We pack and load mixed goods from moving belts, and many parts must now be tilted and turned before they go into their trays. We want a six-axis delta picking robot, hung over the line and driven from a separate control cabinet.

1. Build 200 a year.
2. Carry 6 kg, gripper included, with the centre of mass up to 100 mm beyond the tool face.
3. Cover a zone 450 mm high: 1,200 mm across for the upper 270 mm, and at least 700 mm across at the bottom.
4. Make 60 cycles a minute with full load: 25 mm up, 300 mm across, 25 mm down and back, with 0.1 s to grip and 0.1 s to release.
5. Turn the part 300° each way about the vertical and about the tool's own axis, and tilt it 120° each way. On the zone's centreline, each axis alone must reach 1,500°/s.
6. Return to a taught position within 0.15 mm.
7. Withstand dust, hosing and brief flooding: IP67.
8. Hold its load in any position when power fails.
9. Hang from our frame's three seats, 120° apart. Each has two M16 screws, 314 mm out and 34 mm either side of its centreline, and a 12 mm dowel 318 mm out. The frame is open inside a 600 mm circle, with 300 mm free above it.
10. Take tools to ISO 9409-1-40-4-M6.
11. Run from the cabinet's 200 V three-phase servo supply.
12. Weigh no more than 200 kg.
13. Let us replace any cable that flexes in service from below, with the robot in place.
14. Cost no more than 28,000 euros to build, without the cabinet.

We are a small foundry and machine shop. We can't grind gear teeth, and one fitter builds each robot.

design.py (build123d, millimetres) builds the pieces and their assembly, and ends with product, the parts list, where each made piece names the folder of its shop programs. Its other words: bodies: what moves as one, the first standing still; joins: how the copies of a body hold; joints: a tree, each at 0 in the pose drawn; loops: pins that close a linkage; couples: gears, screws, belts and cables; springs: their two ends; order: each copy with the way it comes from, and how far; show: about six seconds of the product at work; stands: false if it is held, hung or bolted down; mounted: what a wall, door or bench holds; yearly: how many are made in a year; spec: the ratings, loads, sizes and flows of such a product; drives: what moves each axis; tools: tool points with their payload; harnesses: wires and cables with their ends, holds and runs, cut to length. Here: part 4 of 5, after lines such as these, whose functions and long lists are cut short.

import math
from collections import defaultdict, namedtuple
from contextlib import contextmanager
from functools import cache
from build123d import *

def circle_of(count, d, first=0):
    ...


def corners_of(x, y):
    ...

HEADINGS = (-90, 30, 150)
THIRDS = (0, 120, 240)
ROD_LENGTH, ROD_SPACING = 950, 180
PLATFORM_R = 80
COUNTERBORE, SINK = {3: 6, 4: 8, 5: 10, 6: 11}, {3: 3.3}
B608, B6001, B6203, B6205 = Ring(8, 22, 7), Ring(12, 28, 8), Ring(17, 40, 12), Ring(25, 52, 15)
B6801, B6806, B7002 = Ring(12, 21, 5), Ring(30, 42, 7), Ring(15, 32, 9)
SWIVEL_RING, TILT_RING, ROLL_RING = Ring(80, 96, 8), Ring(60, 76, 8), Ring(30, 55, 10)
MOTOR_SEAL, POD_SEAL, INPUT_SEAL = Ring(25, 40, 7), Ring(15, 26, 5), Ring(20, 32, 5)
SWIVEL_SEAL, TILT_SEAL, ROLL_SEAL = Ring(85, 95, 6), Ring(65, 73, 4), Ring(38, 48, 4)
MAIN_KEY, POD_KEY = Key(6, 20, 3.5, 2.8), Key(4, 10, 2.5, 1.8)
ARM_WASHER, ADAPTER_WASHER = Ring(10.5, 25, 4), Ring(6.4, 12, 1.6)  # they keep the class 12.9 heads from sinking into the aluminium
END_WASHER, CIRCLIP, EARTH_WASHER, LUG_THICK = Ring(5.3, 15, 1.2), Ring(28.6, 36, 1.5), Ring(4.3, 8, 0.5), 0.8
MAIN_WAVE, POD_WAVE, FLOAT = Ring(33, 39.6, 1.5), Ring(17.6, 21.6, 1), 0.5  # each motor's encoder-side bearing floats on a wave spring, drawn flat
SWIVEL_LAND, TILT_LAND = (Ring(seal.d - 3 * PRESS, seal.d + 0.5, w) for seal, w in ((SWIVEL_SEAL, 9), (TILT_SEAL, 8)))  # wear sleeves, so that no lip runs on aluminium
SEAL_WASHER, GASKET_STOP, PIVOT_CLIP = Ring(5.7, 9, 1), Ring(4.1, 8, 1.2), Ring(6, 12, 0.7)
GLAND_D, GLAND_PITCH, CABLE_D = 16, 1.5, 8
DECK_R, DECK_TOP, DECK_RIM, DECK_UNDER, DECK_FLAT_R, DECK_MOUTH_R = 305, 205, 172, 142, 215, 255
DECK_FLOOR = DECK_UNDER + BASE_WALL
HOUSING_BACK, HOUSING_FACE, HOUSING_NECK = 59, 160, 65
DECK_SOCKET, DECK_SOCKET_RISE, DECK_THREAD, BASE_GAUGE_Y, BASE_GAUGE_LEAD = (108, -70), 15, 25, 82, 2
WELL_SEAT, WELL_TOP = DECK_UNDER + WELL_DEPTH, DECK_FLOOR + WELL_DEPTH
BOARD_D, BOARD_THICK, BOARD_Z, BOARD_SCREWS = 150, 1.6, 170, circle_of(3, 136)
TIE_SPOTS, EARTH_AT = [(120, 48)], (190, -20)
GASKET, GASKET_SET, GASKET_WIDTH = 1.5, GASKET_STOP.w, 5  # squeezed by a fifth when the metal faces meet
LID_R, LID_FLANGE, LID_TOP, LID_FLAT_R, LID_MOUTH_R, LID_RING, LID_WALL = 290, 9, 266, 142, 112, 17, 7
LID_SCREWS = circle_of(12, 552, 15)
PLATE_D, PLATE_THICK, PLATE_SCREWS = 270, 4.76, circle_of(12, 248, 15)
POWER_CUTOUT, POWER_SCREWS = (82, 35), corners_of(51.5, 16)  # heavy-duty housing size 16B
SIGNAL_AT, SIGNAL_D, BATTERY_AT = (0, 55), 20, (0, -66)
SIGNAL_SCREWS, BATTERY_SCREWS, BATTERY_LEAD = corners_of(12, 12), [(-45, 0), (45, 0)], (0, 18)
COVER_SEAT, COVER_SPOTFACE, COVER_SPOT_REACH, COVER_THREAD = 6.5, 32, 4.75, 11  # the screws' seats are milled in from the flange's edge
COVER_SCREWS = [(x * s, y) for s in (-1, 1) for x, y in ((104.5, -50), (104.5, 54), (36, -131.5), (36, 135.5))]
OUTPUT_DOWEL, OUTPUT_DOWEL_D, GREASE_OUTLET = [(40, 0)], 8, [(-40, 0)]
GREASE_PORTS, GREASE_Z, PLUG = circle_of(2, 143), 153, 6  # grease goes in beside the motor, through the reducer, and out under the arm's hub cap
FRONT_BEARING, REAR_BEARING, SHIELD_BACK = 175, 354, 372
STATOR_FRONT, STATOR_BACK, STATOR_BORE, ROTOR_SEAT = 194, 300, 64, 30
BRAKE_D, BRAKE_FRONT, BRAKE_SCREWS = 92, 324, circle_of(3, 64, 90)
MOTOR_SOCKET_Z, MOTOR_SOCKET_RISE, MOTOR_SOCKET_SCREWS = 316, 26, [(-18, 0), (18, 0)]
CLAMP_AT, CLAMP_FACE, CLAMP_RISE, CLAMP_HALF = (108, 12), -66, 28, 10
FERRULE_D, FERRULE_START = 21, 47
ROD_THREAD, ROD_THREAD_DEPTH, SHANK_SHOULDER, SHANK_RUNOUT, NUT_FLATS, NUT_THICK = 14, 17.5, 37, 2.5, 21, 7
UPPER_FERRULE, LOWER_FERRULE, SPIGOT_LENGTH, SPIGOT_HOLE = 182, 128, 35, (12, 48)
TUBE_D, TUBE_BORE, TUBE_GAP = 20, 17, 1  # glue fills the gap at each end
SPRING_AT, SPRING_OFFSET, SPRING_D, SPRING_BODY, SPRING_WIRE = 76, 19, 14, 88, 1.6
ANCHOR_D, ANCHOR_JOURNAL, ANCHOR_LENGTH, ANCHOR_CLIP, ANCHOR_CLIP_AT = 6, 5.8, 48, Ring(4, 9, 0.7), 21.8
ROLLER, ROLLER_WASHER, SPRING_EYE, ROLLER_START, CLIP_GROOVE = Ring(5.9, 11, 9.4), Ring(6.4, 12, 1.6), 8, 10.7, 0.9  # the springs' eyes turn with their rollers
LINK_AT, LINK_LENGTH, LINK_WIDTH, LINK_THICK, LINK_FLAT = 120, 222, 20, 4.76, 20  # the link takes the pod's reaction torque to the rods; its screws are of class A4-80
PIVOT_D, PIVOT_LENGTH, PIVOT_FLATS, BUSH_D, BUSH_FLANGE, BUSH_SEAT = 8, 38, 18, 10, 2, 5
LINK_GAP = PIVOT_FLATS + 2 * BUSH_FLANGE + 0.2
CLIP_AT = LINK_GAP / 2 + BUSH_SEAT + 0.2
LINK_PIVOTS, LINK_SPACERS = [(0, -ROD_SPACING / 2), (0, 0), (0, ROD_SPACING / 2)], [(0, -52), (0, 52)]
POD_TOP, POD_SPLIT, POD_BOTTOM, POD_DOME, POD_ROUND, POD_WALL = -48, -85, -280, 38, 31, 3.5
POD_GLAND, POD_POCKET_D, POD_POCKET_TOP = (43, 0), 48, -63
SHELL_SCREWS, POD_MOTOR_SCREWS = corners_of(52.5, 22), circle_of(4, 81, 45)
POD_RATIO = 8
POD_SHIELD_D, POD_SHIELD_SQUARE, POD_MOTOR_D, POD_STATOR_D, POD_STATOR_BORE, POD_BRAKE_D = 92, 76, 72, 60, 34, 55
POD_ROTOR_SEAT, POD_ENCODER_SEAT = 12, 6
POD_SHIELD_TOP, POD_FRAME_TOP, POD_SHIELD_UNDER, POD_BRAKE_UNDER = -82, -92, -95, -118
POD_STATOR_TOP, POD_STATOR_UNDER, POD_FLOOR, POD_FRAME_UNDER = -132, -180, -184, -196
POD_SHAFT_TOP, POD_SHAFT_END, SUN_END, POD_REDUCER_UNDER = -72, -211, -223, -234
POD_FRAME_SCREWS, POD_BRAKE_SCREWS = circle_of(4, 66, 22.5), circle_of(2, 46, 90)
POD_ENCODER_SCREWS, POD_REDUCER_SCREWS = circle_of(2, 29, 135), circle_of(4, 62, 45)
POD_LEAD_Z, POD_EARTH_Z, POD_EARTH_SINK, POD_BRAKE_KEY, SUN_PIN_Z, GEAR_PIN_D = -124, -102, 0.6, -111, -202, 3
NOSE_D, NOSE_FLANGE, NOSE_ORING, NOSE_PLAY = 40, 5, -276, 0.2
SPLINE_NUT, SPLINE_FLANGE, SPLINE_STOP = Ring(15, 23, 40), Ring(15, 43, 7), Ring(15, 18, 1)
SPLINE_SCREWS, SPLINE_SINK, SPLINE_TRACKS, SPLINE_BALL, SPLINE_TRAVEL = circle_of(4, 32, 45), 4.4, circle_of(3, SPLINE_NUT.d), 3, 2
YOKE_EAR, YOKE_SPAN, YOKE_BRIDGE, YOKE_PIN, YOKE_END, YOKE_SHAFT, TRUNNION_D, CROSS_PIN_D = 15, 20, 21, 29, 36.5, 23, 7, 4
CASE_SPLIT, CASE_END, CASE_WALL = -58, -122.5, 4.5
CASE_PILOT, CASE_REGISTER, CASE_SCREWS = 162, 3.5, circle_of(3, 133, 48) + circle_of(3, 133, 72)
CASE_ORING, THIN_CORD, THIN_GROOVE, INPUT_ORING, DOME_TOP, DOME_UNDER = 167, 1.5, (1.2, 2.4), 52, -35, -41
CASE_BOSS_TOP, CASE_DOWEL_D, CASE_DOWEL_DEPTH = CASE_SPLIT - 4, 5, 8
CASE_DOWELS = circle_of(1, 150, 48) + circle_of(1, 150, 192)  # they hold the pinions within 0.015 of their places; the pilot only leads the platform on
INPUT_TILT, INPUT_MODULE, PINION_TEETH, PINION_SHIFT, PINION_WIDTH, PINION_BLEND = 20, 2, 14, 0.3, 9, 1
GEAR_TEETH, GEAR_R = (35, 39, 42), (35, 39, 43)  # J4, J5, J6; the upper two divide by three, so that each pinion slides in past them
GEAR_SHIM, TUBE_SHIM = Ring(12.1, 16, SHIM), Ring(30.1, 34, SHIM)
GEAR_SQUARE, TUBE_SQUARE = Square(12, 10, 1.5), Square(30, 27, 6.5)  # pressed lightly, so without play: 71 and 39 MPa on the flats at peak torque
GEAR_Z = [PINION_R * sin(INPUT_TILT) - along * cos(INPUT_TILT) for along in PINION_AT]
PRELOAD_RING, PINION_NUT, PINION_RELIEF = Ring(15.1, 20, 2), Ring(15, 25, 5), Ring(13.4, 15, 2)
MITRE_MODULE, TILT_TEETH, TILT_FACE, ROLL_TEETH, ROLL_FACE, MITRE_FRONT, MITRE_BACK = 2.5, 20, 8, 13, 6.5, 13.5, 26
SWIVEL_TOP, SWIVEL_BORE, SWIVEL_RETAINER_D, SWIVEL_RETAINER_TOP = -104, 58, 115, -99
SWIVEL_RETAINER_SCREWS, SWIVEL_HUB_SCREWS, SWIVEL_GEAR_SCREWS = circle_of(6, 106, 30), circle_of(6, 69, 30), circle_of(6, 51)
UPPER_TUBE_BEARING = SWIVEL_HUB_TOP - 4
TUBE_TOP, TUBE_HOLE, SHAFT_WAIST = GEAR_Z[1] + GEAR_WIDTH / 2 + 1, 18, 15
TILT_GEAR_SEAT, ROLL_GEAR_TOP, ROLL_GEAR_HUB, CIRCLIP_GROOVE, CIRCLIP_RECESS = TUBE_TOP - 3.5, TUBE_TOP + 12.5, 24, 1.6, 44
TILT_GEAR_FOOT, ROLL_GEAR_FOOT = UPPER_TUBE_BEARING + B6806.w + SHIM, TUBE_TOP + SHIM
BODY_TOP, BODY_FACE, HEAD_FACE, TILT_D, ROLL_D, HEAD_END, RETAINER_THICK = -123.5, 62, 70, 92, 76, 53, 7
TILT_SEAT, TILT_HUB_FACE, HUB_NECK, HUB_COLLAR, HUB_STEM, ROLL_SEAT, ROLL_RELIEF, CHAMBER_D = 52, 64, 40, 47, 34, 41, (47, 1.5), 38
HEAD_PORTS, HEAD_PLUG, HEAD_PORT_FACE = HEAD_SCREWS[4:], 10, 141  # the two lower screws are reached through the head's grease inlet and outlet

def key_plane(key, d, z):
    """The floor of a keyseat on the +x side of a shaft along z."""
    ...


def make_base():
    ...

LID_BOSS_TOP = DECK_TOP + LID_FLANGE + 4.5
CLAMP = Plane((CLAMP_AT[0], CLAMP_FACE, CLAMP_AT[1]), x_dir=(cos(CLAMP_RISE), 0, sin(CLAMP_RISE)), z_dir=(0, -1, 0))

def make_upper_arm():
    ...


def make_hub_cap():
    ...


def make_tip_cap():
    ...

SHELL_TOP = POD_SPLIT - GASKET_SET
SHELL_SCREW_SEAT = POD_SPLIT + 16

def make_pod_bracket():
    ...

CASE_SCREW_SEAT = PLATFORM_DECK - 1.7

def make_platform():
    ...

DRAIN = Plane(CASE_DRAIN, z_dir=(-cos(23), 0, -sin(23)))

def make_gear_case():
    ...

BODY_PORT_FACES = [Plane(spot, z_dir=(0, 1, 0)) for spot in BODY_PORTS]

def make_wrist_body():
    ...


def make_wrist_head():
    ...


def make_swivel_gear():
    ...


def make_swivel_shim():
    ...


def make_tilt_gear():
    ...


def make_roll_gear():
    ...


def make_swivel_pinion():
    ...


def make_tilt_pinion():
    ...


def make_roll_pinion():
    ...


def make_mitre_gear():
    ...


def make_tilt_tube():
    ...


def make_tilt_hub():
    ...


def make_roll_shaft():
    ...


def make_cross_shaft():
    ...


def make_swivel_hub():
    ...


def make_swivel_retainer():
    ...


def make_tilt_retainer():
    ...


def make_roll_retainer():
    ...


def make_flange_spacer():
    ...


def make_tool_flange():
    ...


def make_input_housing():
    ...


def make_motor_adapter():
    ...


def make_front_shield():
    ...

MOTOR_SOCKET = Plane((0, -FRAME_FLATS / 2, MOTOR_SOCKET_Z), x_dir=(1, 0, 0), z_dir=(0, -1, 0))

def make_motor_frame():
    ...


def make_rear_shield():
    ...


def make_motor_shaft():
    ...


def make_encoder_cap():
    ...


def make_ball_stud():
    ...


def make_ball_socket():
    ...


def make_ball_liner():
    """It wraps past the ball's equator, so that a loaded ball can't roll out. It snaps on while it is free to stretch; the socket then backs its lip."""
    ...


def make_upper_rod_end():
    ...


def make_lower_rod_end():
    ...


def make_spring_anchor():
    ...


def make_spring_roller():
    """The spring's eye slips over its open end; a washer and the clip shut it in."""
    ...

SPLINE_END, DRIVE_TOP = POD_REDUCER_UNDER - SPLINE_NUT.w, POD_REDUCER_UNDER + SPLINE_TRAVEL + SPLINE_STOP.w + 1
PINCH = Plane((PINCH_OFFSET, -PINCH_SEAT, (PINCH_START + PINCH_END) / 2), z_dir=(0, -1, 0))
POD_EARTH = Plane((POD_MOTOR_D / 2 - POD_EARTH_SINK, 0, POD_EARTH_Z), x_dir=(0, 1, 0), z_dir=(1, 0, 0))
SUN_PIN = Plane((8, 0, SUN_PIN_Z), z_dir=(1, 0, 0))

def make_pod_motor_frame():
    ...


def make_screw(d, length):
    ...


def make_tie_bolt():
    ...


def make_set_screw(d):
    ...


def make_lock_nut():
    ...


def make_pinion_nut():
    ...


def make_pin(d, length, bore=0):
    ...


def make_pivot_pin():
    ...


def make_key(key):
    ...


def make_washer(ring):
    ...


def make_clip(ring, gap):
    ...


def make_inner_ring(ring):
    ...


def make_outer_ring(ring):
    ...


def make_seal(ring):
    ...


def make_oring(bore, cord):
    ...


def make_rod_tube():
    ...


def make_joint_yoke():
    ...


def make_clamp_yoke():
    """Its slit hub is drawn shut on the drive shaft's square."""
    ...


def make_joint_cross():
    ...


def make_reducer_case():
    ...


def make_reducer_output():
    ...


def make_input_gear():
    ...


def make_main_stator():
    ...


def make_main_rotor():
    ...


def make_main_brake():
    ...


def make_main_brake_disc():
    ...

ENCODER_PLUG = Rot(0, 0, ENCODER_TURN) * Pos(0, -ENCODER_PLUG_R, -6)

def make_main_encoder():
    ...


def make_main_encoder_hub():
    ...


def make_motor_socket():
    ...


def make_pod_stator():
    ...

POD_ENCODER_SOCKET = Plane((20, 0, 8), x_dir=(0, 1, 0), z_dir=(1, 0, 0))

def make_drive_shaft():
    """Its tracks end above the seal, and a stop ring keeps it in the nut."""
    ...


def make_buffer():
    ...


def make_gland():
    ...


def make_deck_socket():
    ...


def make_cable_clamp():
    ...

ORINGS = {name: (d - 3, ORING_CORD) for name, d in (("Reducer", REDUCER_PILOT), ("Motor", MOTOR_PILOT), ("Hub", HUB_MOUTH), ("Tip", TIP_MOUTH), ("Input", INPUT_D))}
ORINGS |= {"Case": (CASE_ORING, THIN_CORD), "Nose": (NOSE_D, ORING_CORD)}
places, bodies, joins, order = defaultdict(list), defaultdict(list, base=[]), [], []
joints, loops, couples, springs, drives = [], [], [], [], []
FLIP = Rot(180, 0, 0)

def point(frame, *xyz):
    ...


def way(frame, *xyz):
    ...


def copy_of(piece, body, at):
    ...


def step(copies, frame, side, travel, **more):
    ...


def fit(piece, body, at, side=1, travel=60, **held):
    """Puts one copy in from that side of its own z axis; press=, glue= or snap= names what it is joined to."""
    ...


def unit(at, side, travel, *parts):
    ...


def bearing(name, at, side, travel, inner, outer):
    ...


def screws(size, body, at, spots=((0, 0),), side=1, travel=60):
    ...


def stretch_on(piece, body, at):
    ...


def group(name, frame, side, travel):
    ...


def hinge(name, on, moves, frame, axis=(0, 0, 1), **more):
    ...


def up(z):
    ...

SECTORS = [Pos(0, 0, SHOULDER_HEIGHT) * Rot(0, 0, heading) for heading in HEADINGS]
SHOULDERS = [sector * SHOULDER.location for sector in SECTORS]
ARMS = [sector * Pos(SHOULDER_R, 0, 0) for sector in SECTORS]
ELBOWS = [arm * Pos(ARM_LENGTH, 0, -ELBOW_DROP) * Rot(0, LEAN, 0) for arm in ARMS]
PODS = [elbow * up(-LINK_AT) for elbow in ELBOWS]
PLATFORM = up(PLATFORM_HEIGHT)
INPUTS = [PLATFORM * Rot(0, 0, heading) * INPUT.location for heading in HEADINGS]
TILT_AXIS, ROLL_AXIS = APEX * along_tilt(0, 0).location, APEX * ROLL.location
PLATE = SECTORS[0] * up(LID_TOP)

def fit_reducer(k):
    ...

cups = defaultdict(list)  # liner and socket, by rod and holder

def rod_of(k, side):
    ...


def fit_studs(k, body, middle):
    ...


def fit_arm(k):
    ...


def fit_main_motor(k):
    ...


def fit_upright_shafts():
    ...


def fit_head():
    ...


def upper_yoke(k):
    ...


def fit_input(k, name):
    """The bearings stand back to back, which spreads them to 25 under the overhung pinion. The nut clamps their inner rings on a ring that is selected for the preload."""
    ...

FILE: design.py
def fit_wrist():
    at = PLATFORM * Rot(0, 0, HEADINGS[0])
    with group("wrist", at, (0, 1, 0), 300):
        case = fit("Gear case", "platform", at)
        for spot in CASE_DOWELS:
            fit("Case dowel", "platform", at * Pos(*spot, CASE_BOSS_TOP - CASE_DOWEL_DEPTH), press=case)
        fit("Grease plug", "platform", at * DRAIN.location)
        fit("Swivel seal", "platform", at * up(CASE_END + 0.5), -1, press=case)
        inner, _ = bearing("Swivel bearing", at * up(SWIVEL_TOP - SWIVEL_RING.w), 1, 70, "wrist", "platform")
        fit("Swivel retainer", "platform", at)
        screws("M4x12", "platform", at * up(SWIVEL_RETAINER_TOP), SWIVEL_RETAINER_SCREWS, travel=70)
        with group("wrist body", at, -1, 60):
            body = fit("Wrist body", "wrist", PLATFORM, press=inner)
            fit("Swivel wear sleeve", "wrist", at * up(BODY_TOP), press=body)
            for face in BODY_PORT_FACES:
                fit("Grease plug", "wrist", PLATFORM * face.location)
        fit_upright_shafts()
        fit_head()
        fit("Case O-ring", "platform", at * up(CASE_SPLIT - THIN_GROOVE[0] / 2), travel=100)
        fit("Platform", "platform", at)
        step([copy_of("Seal washer", "platform", at * Pos(*spot, CASE_SCREW_SEAT)) for spot in CASE_SCREWS], at, 1, 100)
        screws("M5x25", "platform", at * up(CASE_SCREW_SEAT + SEAL_WASHER.w), CASE_SCREWS, travel=100)
        fit("Grease plug", "platform", at * up(DOME_TOP))
        for k, name in enumerate(("Swivel pinion", "Tilt pinion", "Roll pinion"), 1):
            fit_input(k, name)
        for k, turn in enumerate(THIRDS, 1):
            fit_studs(k, "platform", at * Rot(0, 0, turn) * Pos(PLATFORM_R, 0, 0))


def fit_rod(k, side):
    """The finished ends are bonded into the tube in a jig, which sets the cups' distance to 0.1. The rod is pushed onto its liners from the side, and the springs and the cross link keep it there.
    It swings 50 sideways; the envelope asks 45."""
    elbow, rod = ELBOWS[k - 1], rod_of(k, side)
    top = elbow * Pos(0, side * ROD_SPACING / 2, 0)
    with group(rod, elbow, (0, side, 0), 20):
        tube = fit("Rod tube", rod, top * up(LOWER_FERRULE + TUBE_GAP - ROD_LENGTH))
        for name, end, holder in (("Upper rod end", top * FLIP, f"arm {k}"), ("Lower rod end", top * up(-ROD_LENGTH), "platform")):
            with group(f"{rod} end for {holder}", end, -1, 60):
                ferrule = fit(name, rod, end, glue=tube)
                fit("Spring anchor", rod, end * up(SPRING_AT) * Rot(0, 90, 0), glue=ferrule)
                if holder != "platform":
                    fit("Pivot pin", rod, end * Pos(-PIVOT_LENGTH / 2, 0, LINK_AT) * Rot(0, 90, 0), glue=ferrule)
                cup = Plane(end.position, x_dir=way(end), z_dir=way(elbow, 0, side, 0)).location
                with group(f"{rod} on {holder}", end, -1, 40):
                    cups[rod, holder].append(fit("Ball socket", rod, cup))
                    fit("Lock nut", rod, end * up(FERRULE_START - NUT_THICK) * Rot(0, 0, 90))
    joints.append({"name": f"elbow {rod[4:]}", "type": "ball", "on": f"arm {k}", "moves": rod, "at": point(top), "axis": way(elbow, 0, 1, 0)})
    foot = point(top, 0, 0, -ROD_LENGTH)
    if rod == "rod 1a":
        joints.append({"name": "ankle 1a", "type": "ball", "on": rod, "moves": "platform", "at": foot, "axis": way(elbow, 0, 1, 0)})
    else:
        loops.append({"between": [rod, "platform"], "type": "ball", "at": foot, "axis": way(elbow, 0, 1, 0)})


def fit_pod_drive(k):
    at, pod, rotor, output = PODS[k - 1], f"pod {k}", f"rotor {k + 3}", f"carrier {k}"
    with group(f"pod drive {k}", at, -1, 50):
        frame = fit("Pod motor frame", pod, at)
        fit("Pod stator", pod, at, 1, 100, glue=frame)
        with group(f"pod rotor {k}", at, 1, 130):
            shaft = fit("Pod motor shaft", rotor, at)
            fit("Pod rotor", rotor, at, -1, 90, glue=shaft)
            inner, outer = bearing("Bearing 608", at * up(POD_FLOOR - B608.w), -1, 40, rotor, pod)
            fit("Pod key", rotor, at * key_plane(POD_KEY, POD_ROTOR_SEAT, POD_BRAKE_KEY).location)
        with group(f"pod shield {k}", at, 1, 60):
            fit("Pod motor shield", pod, at)
            fit("Pod wave spring", pod, at * up(POD_SHIELD_UNDER + FLOAT + B608.w), -1)
            upper, _ = bearing("Bearing 608", at * up(POD_SHIELD_UNDER + FLOAT), -1, 30, rotor, pod)
            unit(at, -1, 30, ("Pod brake", pod), ("Pod brake disc", rotor))
            screws("M3x30", pod, at * up(POD_BRAKE_UNDER), POD_BRAKE_SCREWS, -1)
        step([copy_of("Pod frame screw", pod, at * Pos(*spot, POD_SPLIT - SINK[3])) for spot in POD_FRAME_SCREWS], at, 1, 60)
        _, hub = unit(at * up(POD_SHIELD_TOP), 1, 30, ("Pod encoder", pod), ("Pod encoder hub", rotor))
        screws("M3x20", pod, at * up(POD_SHIELD_TOP + 14), POD_ENCODER_SCREWS)
        joins.extend([[inner, shaft, "press"], [upper, shaft, "press"], [hub, shaft, "glue"], [outer, frame, "press"]])
        sun = fit("Pod sun", rotor, at, -1, glue=shaft)
        fit("Gear pin", rotor, at * SUN_PIN.location * up(-14), travel=40, press=shaft)
        _, carrier = unit(at, -1, 40, ("Pod reducer", pod), ("Pod carrier", output))
        unit(at, -1, 40, ("Spline nut", output), ("Drive shaft", f"shaft {k}"))
        step([copy_of("Pod carrier screw", output, at * Pos(*spot, POD_REDUCER_UNDER - SPLINE_FLANGE.w + SPLINE_SINK) * FLIP) for spot in SPLINE_SCREWS], at, -1, 60)
        with group(f"pod nose {k}", at, -1, 620):
            nose = fit("Pod nose", pod, at)
            fit("Pod seal", pod, at * up(POD_BOTTOM), -1, press=nose)
        screws("M4x50", pod, at * up(POD_REDUCER_UNDER - NOSE_FLANGE), POD_REDUCER_SCREWS, -1, 120)
    screws("M4x16", pod, at * up(POD_FRAME_TOP), POD_MOTOR_SCREWS, -1, 220)
    fit("Earth washer", pod, at * POD_EARTH.location)
    fit("Pod earth screw", pod, at * POD_EARTH.location * up(EARTH_WASHER.w + LUG_THICK))
    couples.append({"follows": f"motor {k + 3}", "drive": f"output {k}", "ratio": POD_RATIO, "between": [sun, carrier], "unit": True})


def fit_spring(k, at):
    """The frame lies midway between two anchors, with z along them."""
    anchors = [(f"rod {k}{rod}", at * Pos(0, side * ROD_SPACING / 2, 0)) for rod, side in (("a", -1), ("b", 1))]
    step([copy_of("Spring roller", rod, anchor) for rod, anchor in anchors], at, 1, 30)
    step([spring := copy_of("Rod spring", f"rod {k}a", at * up(SPRING_OFFSET) * Rot(-90, 0, 0))], at, 1, 20)
    step([copy_of("Roller washer", rod, anchor * up(ROLLER_START + ROLLER.w)) for rod, anchor in anchors], at, 1, 20)
    step([copy_of("Anchor clip", rod, anchor * up(ANCHOR_CLIP_AT)) for rod, anchor in anchors], at, (-1, 0, 0), 15)
    start, finish = ([rod, point(anchor, 0, 0, SPRING_OFFSET)] for rod, anchor in anchors)
    springs.append({"copy": spring, "from": start, "to": finish})


def fit_pod(k):
    at, pod, shaft, link = PODS[k - 1], f"pod {k}", f"shaft {k}", f"link {k}"
    with group(pod, at, 1, 30):
        bracket = fit("Pod bracket", pod, at)
        fit("Pivot pin", pod, at * Pos(-PIVOT_LENGTH / 2, 0, 0) * Rot(0, 90, 0), press=bracket)
        fit("Gland", pod, at * Pos(*POD_GLAND, POD_TOP + 1))
        fit_pod_drive(k)
        fit("Pod gasket", pod, at * up(SHELL_TOP), -1, 750)
        step([copy_of("Gasket stop", pod, at * Pos(*spot, SHELL_TOP)) for spot in SHELL_SCREWS], at, -1, 220)
        with group(f"pod shell {k}", at, -1, 750):
            fit("Pod shell", pod, at)
            stretch_on("Nose O-ring", pod, at * up(NOSE_ORING))
        screws("M4x25", pod, at * up(SHELL_SCREW_SEAT), SHELL_SCREWS, travel=120)
    screws("M5x16", shaft, upper_yoke(k) * PINCH.location)
    joins.append([f"Clamp yoke-{k}", f"Drive shaft-{k}", "clamp"])
    for side in (-1, 1):
        face = at * Rot(0, 90 * side, 0) * up(LINK_GAP / 2)
        with group(f"cross plate {k}{'ab'[side > 0]}", face, 1, 50):
            plate = fit("Cross plate", link, face)
            for spot in LINK_PIVOTS:
                fit("Pivot bush", link, face * Pos(*spot), -1, press=plate)
            if side < 0:
                for spot in LINK_SPACERS:
                    fit("Link spacer", link, face * Pos(*spot, -LINK_GAP / 2), -1)
                screws("M5x12", link, face * up(LINK_THICK), LINK_SPACERS)
    screws("M5x12", link, face * up(LINK_THICK), LINK_SPACERS)
    step([copy_of("Pivot clip", body, at * Pos(x, y, 0) * Rot(0, 90, 0)) for x in (CLIP_AT, -CLIP_AT - PIVOT_CLIP.w) for (_, y), body in zip(LINK_PIVOTS, (f"rod {k}a", pod, f"rod {k}b"))], at, 1, 15)
    for along in (SPRING_AT, ROD_LENGTH - SPRING_AT):
        for side in (-1, 1):
            fit_spring(k, ELBOWS[k - 1] * up(-along) * Rot(0, 90 * side, 0))
    hinge(f"link pivot {k}", f"rod {k}a", link, at * Pos(0, -ROD_SPACING / 2, 0), (1, 0, 0))
    loops.extend({"between": [link, f"rod {k}b"], "at": point(at, side * (LINK_GAP + LINK_THICK) / 2, ROD_SPACING / 2, 0), "axis": way(at, 1, 0, 0)} for side in (-1, 1))
    hinge(f"pod pivot {k}", link, pod, at, (1, 0, 0))
    hinge(f"motor {k + 3}", pod, f"rotor {k + 3}", at * up(POD_FLOOR))
    hinge(f"output {k}", pod, f"carrier {k}", at * up(POD_REDUCER_UNDER))
    # The slide only takes up tolerances: the rods hold its length.
    joints.append({"name": f"spline {k}", "type": "slide", "on": f"carrier {k}", "moves": shaft, "at": point(at, 0, 0, SPLINE_END + SPLINE_NUT.w / 2), "axis": way(at), "range": [-SPLINE_TRAVEL, SPLINE_TRAVEL]})
    hinge(f"universal {k}", shaft, f"cross {k}", upper_yoke(k), (1, 0, 0))
    loops.extend({"between": [f"cross {k}", f"pinion {k}"], "at": point(INPUTS[k - 1], side * (YOKE_EAR + YOKE_SPAN) / 2, 0, 0), "axis": way(INPUTS[k - 1], 1, 0, 0)} for side in (-1, 1))


def close_base():
    base = SECTORS[0]
    fit("Encoder board", "base", base * up(BOARD_Z))
    screws("M3x8", "base", base * up(BOARD_Z + BOARD_THICK), BOARD_SCREWS)
    for sector in SECTORS:
        for spot in TIE_SPOTS:
            fit("Tie mount", "base", sector * Pos(*spot, DECK_FLOOR))
        screws("M4x10", "base", sector * up(DECK_FLOOR + 3), TIE_SPOTS)
    fit("Earth washer", "base", base * Pos(*EARTH_AT, DECK_FLOOR))
    fit("Earth screw", "base", base * Pos(*EARTH_AT, DECK_FLOOR + EARTH_WASHER.w + LUG_THICK))
    for at in SHOULDERS:
        fit("Cover gasket", "base", at * up(HOUSING_FACE), travel=260)
        fit("Motor cover", "base", at, travel=260)
        screws("M5x16", "base", at * up(HOUSING_FACE + COVER_SEAT), COVER_SCREWS, travel=300)
    fit("Lid gasket", "base", base * up(DECK_TOP))
    fit("Lid", "base", base)
    screws("M6x25", "base", base * up(LID_BOSS_TOP), LID_SCREWS, travel=90)
    fit("Plate gasket", "base", base * up(LID_TOP - GASKET_SET))
    top = PLATE * up(PLATE_THICK)
    with group("connector plate", base, 1, 60):
        fit("Connector plate", "base", PLATE)
        for name, spot, size, rise, spots in (("Power socket", (0, 0), "M4x10", 4, POWER_SCREWS), ("Signal socket", SIGNAL_AT, "M3x8", 3, SIGNAL_SCREWS), ("Battery box", BATTERY_AT, "M4x10", 4, BATTERY_SCREWS)):
            fit(name, "base", top * Pos(*spot))
            screws(size, "base", top * Pos(*spot, rise), spots)
    screws("M5x12", "base", top, PLATE_SCREWS)


fit("Base", "base", SECTORS[0])
for stage in (fit_reducer, fit_arm, fit_main_motor):
    for k in (1, 2, 3):
        stage(k)
fit_rod(1, -1)
fit_wrist()
for k, side in ((1, 1), (2, -1), (2, 1), (3, -1), (3, 1)):
    fit_rod(k, side)
joins.extend([*sorted(cup), "press"] for cup in cups.values())
for k in (1, 2, 3):
    fit_pod(k)
close_base()

# ---- The wrist's three trains; the controller takes out their coupling and the uneven run of the bent universal joints
hinge("J4", "platform", "wrist", PLATFORM * up(SWIVEL_TOP), range=[-360, 360])
hinge("J5", "wrist", "head", TILT_AXIS * up(TILT_SEAT), range=[-150, 150])
hinge("J6", "head", "flange", ROLL_AXIS * up(ROLL_SEAT), range=[-360, 360])
hinge("tube turn", "wrist", "tilt tube", PLATFORM * up(UPPER_TUBE_BEARING))
hinge("roll shaft turn", "tilt tube", "roll shaft", PLATFORM * up(TUBE_TOP))
hinge("cross shaft turn", "head", "cross shaft", TILT_AXIS * up(MITRE_BACK))

# Two gears sit on the squares of shafts that ride on the wrist, and mesh with pinions on the platform: their angle is the sum of the turns below them.
for gear, shaft, square, z in (("tilt gear", "tilt tube", TUBE_SQUARE, (TILT_GEAR_FOOT + TILT_GEAR_SEAT) / 2), ("roll gear", "roll shaft", GEAR_SQUARE, GEAR_Z[2])):
    hinge(f"{gear} turn", "platform", gear, PLATFORM * up(z))
    loops.append({"between": [gear, shaft], "at": point(PLATFORM, square.flats / 2, 0, z), "axis": [0, 0, 1]})
couples += [
    {"follows": "input 1", "drive": "J4", "ratio": GEAR_TEETH[0] / PINION_TEETH, "between": ["Swivel pinion-1", "Swivel gear-1"]},
    {"follows": "tube turn", "drive": "J5", "ratio": -1, "between": ["Tilt tube-1", "Tilt hub-1"]},
    {"follows": "cross shaft turn", "drive": "J6", "ratio": 1, "between": ["Mitre gear-3", "Mitre gear-4"]},
    {"follows": "roll shaft turn", "drive": "cross shaft turn", "ratio": -1, "between": ["Mitre gear-1", "Mitre gear-2"]},
    {"follows": "input 2", "drive": "tilt gear turn", "ratio": GEAR_TEETH[1] / PINION_TEETH, "between": ["Tilt pinion-1", "Tilt gear-1"]},
    {"follows": "input 3", "drive": "roll gear turn", "ratio": GEAR_TEETH[2] / PINION_TEETH, "between": ["Roll pinion-1", "Roll gear-1"]},
]
# The ratios are 20, 22.3 and 24. Top speeds are for one axis at a time, as makers rate them: 5700, 6300 and 6800 rpm; the controller lowers them where it evens out a bent universal joint.
# The wrist is a differential: the swivel gear carries J4 and J5 together, the tilt gear J5 and J6. At 90% efficiency that asks 1.5 N m rated and 3.1 peak of the J4 motor,
# and 1.8 rms and 5.3 at the universal joint's largest bend, 54 degrees. Its brake holds 80 N m at the gear, 47 at that bend; wrist and payload ask 15 for each g sideways.
drives += [
    {"joint": "J4", "by": ["Pod stator-1", "Pod rotor-1"], "rated": 13, "peak": 28, "speed": 1700, "brake": True},
    {"joint": "J5", "by": ["Pod stator-2", "Pod rotor-2"], "rated": 14, "peak": 28, "speed": 1700, "brake": True, "with": "J4"},
    {"joint": "J6", "by": ["Pod stator-3", "Pod rotor-3"], "rated": 7, "peak": 12, "speed": 1700, "brake": True, "with": "J5"},  # its motor turns with J4 too
]


def outward(body="base"):
    """The joints from the base out."""
    return [j for joint in joints if joint["on"] == body for j in (joint, *outward(joint["moves"]))]


# ---- Wiring
# Breaker, fuses, amplifiers, supplies and the stop circuit stand in the cabinet; the robot's wiring ends at the two sockets on the lid.
#   200 V three-phase   one servo amplifier for each axis    shoulder motors 9 A (25 A peak), pod motors 4.3 A (13 A peak)
#   24 V                the cabinet's brake outputs          shoulder brakes 0.9 A, pod brakes 0.45 A
#   5 V, 0.9 A          the cabinet's encoder supply         six encoders, 0.15 A each, through a 1.5 A fuse on the encoder board
#   6 V                 battery box                          keeps the encoders' turn count while the cabinet is off, through a 0.1 A fuse
# Each arm has twelve poles of the power socket: six feed its shoulder motor and brake, six its pod. Base and pods have an earth screw each.
# Every encoder line is a twisted pair inside a screen. The drains meet on the encoder board, whose screws earth them to the base, and go on to the cabinet by pole 17.
# A pod's cable has its three encoder pairs in a screen of their own, and an outer screen that the plug's shell and the pod's gland earth.
# It is changed from below: it unplugs under the deck, and with the motor plug's contacts drawn from their housing its ends pass the bracket's M16 hole.
# The emergency stop opens the amplifiers' contactors and the brake outputs, so that the springs set all six brakes.
# The cabinet's safety controller reads the shoulders' safety-rated encoders and opens the same contactors and outputs.
MOTOR_CORES = [("U", "brown"), ("V", "black"), ("W", "grey"), ("PE", "green-yellow"), ("BRAKE+", "red"), ("BRAKE-", "blue")]
ENCODER_COLOURS = ["red", "black", "orange", "white", "violet", "grey"]
ENCODER_HEADERS, TRUNK_HEADER, BATTERY_HEADER = 54, (0, 24), (0, -26)
TRUNK_NETS = ["+5V_IN", "+5V_IN", "GND", "GND", *(f"SD{axis}{line}" for axis in range(1, 7) for line in "PN"), "SCREEN"]
TRUNK_COLOURS = ["red", "red", "black", "black", *["white", "violet"] * 6, "grey"]
ENCODER_CABLE = "3x2x0.14 screened cable"
POD_PLUG, POD_PLUG_AMPS = (46, -9, -172), 13  # with the high-current contacts
# The hybrid socket: phases and earth on one side; then the brake; VBAT and the drain beside the screened chamber that holds supply and data.
DATA_PINS = [(x, y - 4.5) for x, y in corners_of(1.1, 1.1)]
DECK_PINS = [*circle_of(8, 15, 22.5)[:4], (-7.3, -2.6), (7.3, -2.6), *DATA_PINS[:2], (-5.2, -6), *DATA_PINS[2:], (5.2, -6)]
SERVICE_LOOP = 480  # with this much lead the connector plate lies upside down on the lid, beside its mouth, to be wired or opened
harnesses = []


def encoder_nets(axis):
    return ["+5V", "GND", "VBAT", f"SD{axis}P", f"SD{axis}N", "SCREEN"]


def motor_cores(axis):
    """Net, size, colour and amps of the six wires to a motor and its brake."""
    (phase, phase_amps), (brake, brake_amps) = ((1.5, 9), (0.5, 0.9)) if axis < 4 else ((0.75, 4.3), (0.25, 0.45))
    return [(net if net == "PE" else f"{net}{axis}", phase if pin < 4 else brake, colour, (phase_amps, 0, brake_amps)[(pin > 2) + (pin > 3)]) for pin, (net, colour) in enumerate(MOTOR_CORES)]


def encoder_cores(axis):
    return [(net, 0.14, colour, 0.15 if pin < 2 else 0.02) for pin, (net, colour) in enumerate(zip(encoder_nets(axis), ENCODER_COLOURS))]


def wires(cores, start, end, first=1, last=1):
    return [[net, f"{start}.{first + k}", f"{end}.{last + k}", f"{mm2} mm2 {colour} flex", amps] for k, (net, mm2, colour, amps) in enumerate(cores)]


def cable(kind, d, start, end, cores, last=1):
    return {"kind": kind, "d": d, "from": start, "to": end, "cores": [[net, str(1 + k), str(last + k), f"{colour} {mm2} mm2", amps] for k, (net, mm2, colour, amps) in enumerate(cores)]}


def round_insert(frame, z, spots):
    return {str(pin): point(frame, *spot, z) for pin, spot in enumerate(spots, 1)}


def end(on, by, frame, at, out, row=None, **more):
    return {"on": on, "by": by, "at": point(frame, *at), "out": way(frame, *out), **({"row": way(frame, *row)} if row else {}), **more}


def hold(frame, at, along, **more):
    return {"at": point(frame, *at), "along": way(frame, *along), **more}


def service_loop(frame, *spots):
    return [SERVICE_LOOP, *(point(frame, *spot) for spot in spots)]


def header(number, **more):
    return {"board": "Encoder board-1", "ref": f"J{number}", **more}


SOCKET_UNDER = PLATE_THICK - 8
DOWN = (0, 0, -1)


def power_poles(k, column):
    x = (28, -28, 0)[k - 1] + 6 * column
    return end("Power socket-1", "spring", PLATE, (x, 0, SOCKET_UNDER), DOWN, (0, 1, 0), pitch=5, amps=16)


def wire_shoulder(k):
    at, sector, cores = SHOULDERS[k - 1], SECTORS[k - 1], motor_cores(k)
    socket, plug = at * MOTOR_SOCKET.location, at * up(SHIELD_BACK) * ENCODER_PLUG
    harnesses.append({  # the leads are soldered with the socket held off the frame, and their slack is pushed back behind the winding
        "name": f"Motor {k} leads", "after": f"Encoder cap-{k}",
        "ends": {"stator": end(f"Main stator-{k}", "lead", at, (10, -30, STATOR_BACK + 12), (1, 0, 0), (0, 1, 0), pitch=3),
                 "brake": end(f"Main brake-{k}", "lead", at, (-5, -30, BRAKE_FRONT - 3), (-1, 0, 0), (0, 1, 0), pitch=3),
                 "phases": end(f"Motor socket-{k}", "solder", socket, (0, -4, 10), DOWN, (1, 0, 0), pitch=3.4),
                 "coil": end(f"Motor socket-{k}", "solder", socket, (0, 5, 10), DOWN, (1, 0, 0), pitch=3.4)},
        "runs": [["stator", 95, point(at, 26, -18, STATOR_BACK + 12), point(at, 41, -19, STATOR_BACK + 13), point(at, 30, -36, STATOR_BACK + 13), point(at, 10, -46, STATOR_BACK + 12), "phases"],
                 ["brake", 105, point(at, -26, -18, BRAKE_FRONT - 4), point(at, -43, -19, BRAKE_FRONT - 4), point(at, -30, -38, BRAKE_FRONT - 4), point(at, -8, -48, BRAKE_FRONT - 4), "coil"]],
        "wires": wires(cores[:4], "stator", "phases") + wires(cores[4:], "brake", "coil")})
    x, y = TIE_SPOTS[0]
    harnesses.append({
        "name": f"Shoulder {k}", "after": "Earth screw-1",
        "ends": {"poles": power_poles(k, 1), "board": header(k),
                 "motor": end(f"Motor socket-{k}", "M23 6", socket, (0, -28, MOTOR_SOCKET_RISE), (0, -1, 0)),
                 "encoder": end(f"Main encoder-{k}", "M12 8", plug, (0, 0, 0), DOWN)},
        "holds": {"tie": hold(sector, (x, y + 14, DECK_FLOOR + 15), (-1, 0, 0), tie=f"Tie mount-{k}")},
        "runs": [{"via": ["motor", 260, point(sector, 155, 135, 96), point(sector, 172, 108, 150), point(sector, 160, 72, 180), "tie"], "cover": "braid"},
                 ["encoder", 365, point(sector, 112, 160, 80), point(sector, 130, 120, 105), point(sector, 160, 100, 160), point(sector, 150, 72, 178), "tie"],
                 {"via": ["tie", *service_loop(sector, (65, 90, 195), (60, 150, 205), (120, 170, 210), (155, 115, 215), (110, 55, 222), (45, 20, 228)), "poles"], "cover": "braid"}, ["tie", 130, "board"]],
        "wires": wires(cores, "poles", "motor"),
        "cables": [cable(ENCODER_CABLE, 4, "board", "encoder", encoder_cores(k))]})


def wire_pod(k):
    at, sector, arm, axis = PODS[k - 1], SECTORS[k - 1], ARMS[k - 1], k + 3
    power, signals, frame = motor_cores(axis), encoder_cores(axis), f"Pod motor frame-{k}"
    harnesses.append({
        "name": f"Motor {axis} leads", "after": f"Pod reducer-{k}",
        "ends": {"stator": end(f"Pod stator-{k}", "lead", at, (POD_STATOR_D / 2 - 3, 0, POD_STATOR_TOP + 5), (1, 0, 0), (0, 1, 0), pitch=2.5),
                 "brake": end(f"Pod brake-{k}", "lead", at, (POD_BRAKE_D / 2 - 1.5, 0, POD_BRAKE_UNDER - 3), (1, 0, 0), (0, 1, 0), pitch=2.2),
                 "plug": end(frame, "Mini-Fit 2x3", at, POD_PLUG, (0, 0, 1), (0, 1, 0), amps=POD_PLUG_AMPS, mates=f"Pod {k}.motor", fitted_in_place=True)},
        "runs": [["stator", 47, "plug"], ["brake", 55, "plug"]],
        "wires": wires(power[:4], "stator", "plug") + wires(power[4:], "brake", "plug", last=5)})
    deck, inside = sector * Pos(*DECK_SOCKET), WELL_TOP - 4
    harnesses.append({
        "name": f"Deck {k}", "after": "Earth screw-1",
        "ends": {"poles": power_poles(k, -1), "board": header(axis, keyed="blue housing and header; the shoulders' are white"),
                 "socket": end(f"Deck socket-{k}", "solder", deck, (0, 0, inside), (0, 0, 1), pins=round_insert(deck, inside, DECK_PINS))},
        "runs": [{"via": ["socket", *service_loop(sector, (*DECK_SOCKET, 208), (150, -105, 220), (195, -85, 200), (215, -35, 194), (190, 15, 198), (125, 10, 205), (55, -10, 220)), "poles"], "cover": "braid"}, ["board", 165, "socket"]],
        "wires": wires(power, "poles", "socket"),
        "cables": [cable(ENCODER_CABLE, 4, "board", "socket", signals, last=7)]})
    harnesses.append({
        "name": f"Pod {k}", "after": f"Gland-{k}",
        "ends": {"motor": end(frame, "Mini-Fit 2x3", at, POD_PLUG, DOWN, (0, 1, 0), amps=POD_PLUG_AMPS, mates=f"Motor {axis} leads.plug", fitted_in_place=True, after=f"@pod drive {k}"),
                 "encoder": end(f"Pod encoder-{k}", "JST GH 6", at * up(POD_SHIELD_TOP) * POD_ENCODER_SOCKET.location, (0, 0, 0), (0, 0, 1), (1, 0, 0), fitted_in_place=True),
                 "earth": end(f"Pod earth screw-{k}", "ring M4", at * POD_EARTH.location, (0, 0, EARTH_WASHER.w), (-1, 0, 0), (0, 0, 1), fitted_in_place=True, after=f"Pod earth screw-{k}"),
                 "lower": {"body": f"pod {k}", "by": "strip", **hold(at, (*POD_GLAND, POD_POCKET_TOP - 2), DOWN)},
                 "plug": end(f"Deck socket-{k}", "M23 12", deck, (0, 0, WELL_SEAT - DECK_SOCKET_RISE), DOWN, fitted_in_place=True, after=f"Rod spring-{4 * k}")},
        "holds": {"tape": hold(at, (36, 17.5, -145), DOWN, by="tape", on=frame, after=f"@pod drive {k}"),
                  "pod gland": hold(at, (*POD_GLAND, POD_TOP + 10), DOWN, by=f"Gland-{k}"),
                  "clamp": hold(arm * CLAMP.location, (0, 0, CLAMP_HALF), (1, 0, 0), by=f"Cable clamp-{k}")},
        "runs": [["plug", 215, point(sector, 125, -72, 25), point(sector, 185, -75, -10), "clamp", 650, point(sector, 480, -54, 71), point(sector, 600, -38, 52), point(sector, 645, -26, -5), point(sector, 620, -8, -75), "pod gland", 27, "lower"],
                 {"via": ["lower", 75, point(at, 50, -6, -92), point(at, 44, -7, -96), point(at, 36, -5, -78), "encoder"], "cover": "twisted"},
                 ["lower", 95, point(at, 53, 0, -85), point(at, 55, -6, -112), point(at, 49, -21, -119), point(at, 40, -29, -109), "earth"],
                 {"via": ["lower", 86, point(at, 48, 5, -90), "tape", 118, point(at, 42, 18, -207), point(at, 46, 4, -222), "motor"], "cover": "sleeve"}],
        "wires": wires(power, "lower", "motor") + wires(signals, "lower", "encoder", first=7) + wires(power[3:4], "lower", "earth", first=4),
        "cables": [cable("screened hybrid robot cable with separately screened encoder pairs, grey", CABLE_D, "plug", "lower", power + signals)]})


for k in (1, 2, 3):
    wire_shoulder(k)
    wire_pod(k)
harnesses += [
    {"name": "Signal trunk", "after": "Earth screw-1",
     "ends": {"board": header(7), "socket": end("Signal socket-1", "solder", PLATE, (*SIGNAL_AT, SOCKET_UNDER), DOWN,
                                                pins=round_insert(PLATE * Pos(*SIGNAL_AT), SOCKET_UNDER, circle_of(11, 13) + circle_of(5, 6.5) + [(0, 0)]))},
     "runs": [["board", *service_loop(SECTORS[0], (40, 40, 212), (100, 90, 232), (85, 150, 230), (20, 165, 230), (-5, 105, 230)), "socket"]],
     "cables": [cable("8x2x0.14 screened cable", 6, "socket", "board", [(net, 0.14, colour, 0.45 if pin < 4 else 0.02) for pin, (net, colour) in enumerate(zip(TRUNK_NETS, TRUNK_COLOURS))])]},
    {"name": "Battery", "after": "Earth screw-1",
     "ends": {"board": header(8), "box": end("Battery box-1", "lead", PLATE * Pos(*BATTERY_AT), (*BATTERY_LEAD, PLATE_THICK), DOWN, (1, 0, 0), pitch=2.5)},
     "runs": [{"via": ["board", *service_loop(SECTORS[0], (30, -45, 205), (100, -80, 232), (100, -140, 230), (30, -165, 232), (0, -90, 238)), "box"], "cover": "twisted"}],
     "wires": wires([("BAT", 0.25, "red", 0.01), ("GND", 0.25, "black", 0.01)], "box", "board")},
    {"name": "Earth", "after": "Earth screw-1",
     "ends": {"frame": end("Power socket-1", "screw", PLATE, (39, 0, SOCKET_UNDER), DOWN), "stud": end("Earth screw-1", "ring M4", SECTORS[0], (*EARTH_AT, DECK_FLOOR + EARTH_WASHER.w), (-1, 0, 0))},
     "runs": [["frame", *service_loop(SECTORS[0], (90, -25, 235), (185, -45, 222), (225, 10, 180), (185, 40, 170), (130, 20, 168), (140, -18, 166)), "stud"]],
     "wires": wires([("PE", 2.5, "green-yellow", 0)], "frame", "stud")},
]


def copies(name, piece):
    return [at * piece for at in places[name]]


if __name__ == "__main__":
    assembly = Compound(children=[
        *copies("Base", make_base()),  # Base
        *copies("Buffer", make_buffer()),  # Buffer
        *copies("Deck socket", make_deck_socket()),  # Deck socket
        *copies("Gland", make_gland()),  # Gland
        *copies("Reducer case", make_reducer_case()),  # Reducer case
        *copies("Reducer output", make_reducer_output()),  # Reducer output
        *copies("Reducer O-ring", make_oring(*ORINGS["Reducer"])),  # Reducer O-ring
        *copies("Arm dowel", make_pin(OUTPUT_DOWEL_D, 20)),  # Arm dowel
        *copies("Motor adapter", make_motor_adapter()),  # Motor adapter
        *copies("Grease plug", make_set_screw(PLUG)),  # Grease plug
        *copies("Adapter washer", make_washer(ADAPTER_WASHER)),  # Adapter washer
        *copies("Screw M6x80", make_screw(6, 80)),  # Screw M6x80
        *copies("Upper arm", make_upper_arm()),  # Upper arm
        *copies("Arm washer", make_washer(ARM_WASHER)),  # Arm washer
        *copies("Screw M10x35", make_screw(10, 35)),  # Screw M10x35
        *copies("Hub cap", make_hub_cap()),  # Hub cap
        *copies("Hub O-ring", make_oring(*ORINGS["Hub"])),  # Hub O-ring
        *copies("Screw M4x12", make_screw(4, 12)),  # Screw M4x12
        *copies("Tip cap", make_tip_cap()),  # Tip cap
        *copies("Tip O-ring", make_oring(*ORINGS["Tip"])),  # Tip O-ring
        *copies("Screw M3x10", make_screw(3, 10)),  # Screw M3x10
        *copies("Cable clamp", make_cable_clamp()),  # Cable clamp
        *copies("Screw M5x30", make_screw(5, 30)),  # Screw M5x30
        *copies("Motor frame", make_motor_frame()),  # Motor frame
        *copies("Main stator", make_main_stator()),  # Main stator
        *copies("Front shield", make_front_shield()),  # Front shield
        *copies("Motor seal", make_seal(MOTOR_SEAL)),  # Motor seal
        *copies("Motor shaft", make_motor_shaft()),  # Motor shaft
        *copies("Main rotor", make_main_rotor()),  # Main rotor
        *copies("Bearing 6205 inner", make_inner_ring(B6205)),  # Bearing 6205 inner
        *copies("Bearing 6205 outer", make_outer_ring(B6205)),  # Bearing 6205 outer
        *copies("Main key", make_key(MAIN_KEY)),  # Main key
        *copies("Rear shield", make_rear_shield()),  # Rear shield
        *copies("Main wave spring", make_washer(MAIN_WAVE)),  # Main wave spring
        *copies("Bearing 6203 inner", make_inner_ring(B6203)),  # Bearing 6203 inner
        *copies("Bearing 6203 outer", make_outer_ring(B6203)),  # Bearing 6203 outer
        *copies("Main brake", make_main_brake()),  # Main brake
        *copies("Main brake disc", make_main_brake_disc()),  # Main brake disc
        *copies("Tie bolt", make_tie_bolt()),  # Tie bolt
        *copies("Main encoder", make_main_encoder()),  # Main encoder
        *copies("Main encoder hub", make_main_encoder_hub()),  # Main encoder hub
        *copies("Screw M4x25", make_screw(4, 25)),  # Screw M4x25
        *copies("Encoder cap", make_encoder_cap()),  # Encoder cap
        *copies("Screw M4x10", make_screw(4, 10)),  # Screw M4x10
        *copies("Motor socket", make_motor_socket()),  # Motor socket
        *copies("Input gear", make_input_gear()),  # Input gear
        *copies("Screw M6x30", make_screw(6, 30)),  # Screw M6x30
        *copies("Motor O-ring", make_oring(*ORINGS["Motor"])),  # Motor O-ring
        *copies("Screw M8x25", make_screw(8, 25)),  # Screw M8x25
        *copies("Rod tube", make_rod_tube()),  # Rod tube
        *copies("Upper rod end", make_upper_rod_end()),  # Upper rod end
        *copies("Spring anchor", make_spring_anchor()),  # Spring anchor
        *copies("Spring roller", make_spring_roller()),  # Spring roller
        *copies("Roller washer", make_washer(ROLLER_WASHER)),  # Roller washer
        *copies("Anchor clip", make_clip(ANCHOR_CLIP, 3.3)),  # Anchor clip
        *copies("Pivot pin", make_pivot_pin()),  # Pivot pin
        *copies("Lock nut", make_lock_nut()),  # Lock nut
        *copies("Ball socket", make_ball_socket()),  # Ball socket
        *copies("Ball liner", make_ball_liner()),  # Ball liner
        *copies("Ball stud", make_ball_stud()),  # Ball stud
        *copies("Lower rod end", make_lower_rod_end()),  # Lower rod end
        *copies("Gear case", make_gear_case()),  # Gear case
        *copies("Case dowel", make_pin(CASE_DOWEL_D, 2 * CASE_DOWEL_DEPTH)),  # Case dowel
        *copies("Swivel seal", make_seal(SWIVEL_SEAL)),  # Swivel seal
        *copies("Swivel bearing inner", make_inner_ring(SWIVEL_RING)),  # Swivel bearing inner
        *copies("Swivel bearing outer", make_outer_ring(SWIVEL_RING)),  # Swivel bearing outer
        *copies("Swivel retainer", make_swivel_retainer()),  # Swivel retainer
        *copies("Wrist body", make_wrist_body()),  # Wrist body
        *copies("Swivel wear sleeve", make_washer(SWIVEL_LAND)),  # Swivel wear sleeve
        *copies("Swivel hub", make_swivel_hub()),  # Swivel hub
        *copies("Bearing 6806 inner", make_inner_ring(B6806)),  # Bearing 6806 inner
        *copies("Bearing 6806 outer", make_outer_ring(B6806)),  # Bearing 6806 outer
        *copies("Tilt tube", make_tilt_tube()),  # Tilt tube
        *copies("Tube shim", make_washer(TUBE_SHIM)),  # Tube shim
        *copies("Bearing 6001 inner", make_inner_ring(B6001)),  # Bearing 6001 inner
        *copies("Bearing 6001 outer", make_outer_ring(B6001)),  # Bearing 6001 outer
        *copies("Bearing 6801 inner", make_inner_ring(B6801)),  # Bearing 6801 inner
        *copies("Bearing 6801 outer", make_outer_ring(B6801)),  # Bearing 6801 outer
        *copies("Roll shaft", make_roll_shaft()),  # Roll shaft
        *copies("Gear shim", make_washer(GEAR_SHIM)),  # Gear shim
        *copies("Mitre gear", make_mitre_gear()),  # Mitre gear
        *copies("End washer", make_washer(END_WASHER)),  # End washer
        *copies("Screw M5x10", make_screw(5, 10)),  # Screw M5x10
        *copies("Screw M4x16", make_screw(4, 16)),  # Screw M4x16
        *copies("Swivel shim", make_swivel_shim()),  # Swivel shim
        *copies("Swivel gear", make_swivel_gear()),  # Swivel gear
        *copies("Gear pin", make_pin(GEAR_PIN_D, 12, 1.8)),  # Gear pin
        *copies("Screw M3x12", make_screw(3, 12)),  # Screw M3x12
        *copies("Tilt gear", make_tilt_gear()),  # Tilt gear
        *copies("Circlip", make_clip(CIRCLIP, 5)),  # Circlip
        *copies("Roll gear", make_roll_gear()),  # Roll gear
        *copies("Tilt hub", make_tilt_hub()),  # Tilt hub
        *copies("Tilt bearing inner", make_inner_ring(TILT_RING)),  # Tilt bearing inner
        *copies("Tilt bearing outer", make_outer_ring(TILT_RING)),  # Tilt bearing outer
        *copies("Cross shaft", make_cross_shaft()),  # Cross shaft
        *copies("Head pin", make_pin(4, 12, 2.4)),  # Head pin
        *copies("Tilt retainer", make_tilt_retainer()),  # Tilt retainer
        *copies("Tilt seal", make_seal(TILT_SEAL)),  # Tilt seal
        *copies("Wrist head", make_wrist_head()),  # Wrist head
        *copies("Tilt wear sleeve", make_washer(TILT_LAND)),  # Tilt wear sleeve
        *copies("Head plug", make_set_screw(HEAD_PLUG)),  # Head plug
        *copies("Roll retainer", make_roll_retainer()),  # Roll retainer
        *copies("Roll seal", make_seal(ROLL_SEAL)),  # Roll seal
        *copies("Tool flange", make_tool_flange()),  # Tool flange
        *copies("Roll bearing inner", make_inner_ring(ROLL_RING)),  # Roll bearing inner
        *copies("Roll bearing outer", make_outer_ring(ROLL_RING)),  # Roll bearing outer
        *copies("Flange spacer", make_flange_spacer()),  # Flange spacer
        *copies("Case O-ring", make_oring(*ORINGS["Case"])),  # Case O-ring
        *copies("Platform", make_platform()),  # Platform
        *copies("Seal washer", make_washer(SEAL_WASHER)),  # Seal washer
        *copies("Screw M5x25", make_screw(5, 25)),  # Screw M5x25
        *copies("Input housing", make_input_housing()),  # Input housing
        *copies("Input O-ring", make_oring(*ORINGS["Input"])),  # Input O-ring
        *copies("Bearing 7002 inner", make_inner_ring(B7002)),  # Bearing 7002 inner
        *copies("Bearing 7002 outer", make_outer_ring(B7002)),  # Bearing 7002 outer
        *copies("Preload ring", make_washer(PRELOAD_RING)),  # Preload ring
        *copies("Pinion nut", make_pinion_nut()),  # Pinion nut
        *copies("Input seal", make_seal(INPUT_SEAL)),  # Input seal
        *copies("Swivel pinion", make_swivel_pinion()),  # Swivel pinion
        *copies("Joint yoke", make_joint_yoke()),  # Joint yoke
        *copies("Clamp yoke", make_clamp_yoke()),  # Clamp yoke
        *copies("Joint cross", make_joint_cross()),  # Joint cross
        *copies("Cross pin", make_pin(CROSS_PIN_D, 20, 2.4)),  # Cross pin
        *copies("Tilt pinion", make_tilt_pinion()),  # Tilt pinion
        *copies("Roll pinion", make_roll_pinion()),  # Roll pinion
        *copies("Drive shaft", make_drive_shaft()),  # Drive shaft
        *copies("Pod bracket", make_pod_bracket()),  # Pod bracket
        *copies("Pod motor frame", make_pod_motor_frame()),  # Pod motor frame
        *copies("Pod stator", make_pod_stator()),  # Pod stator
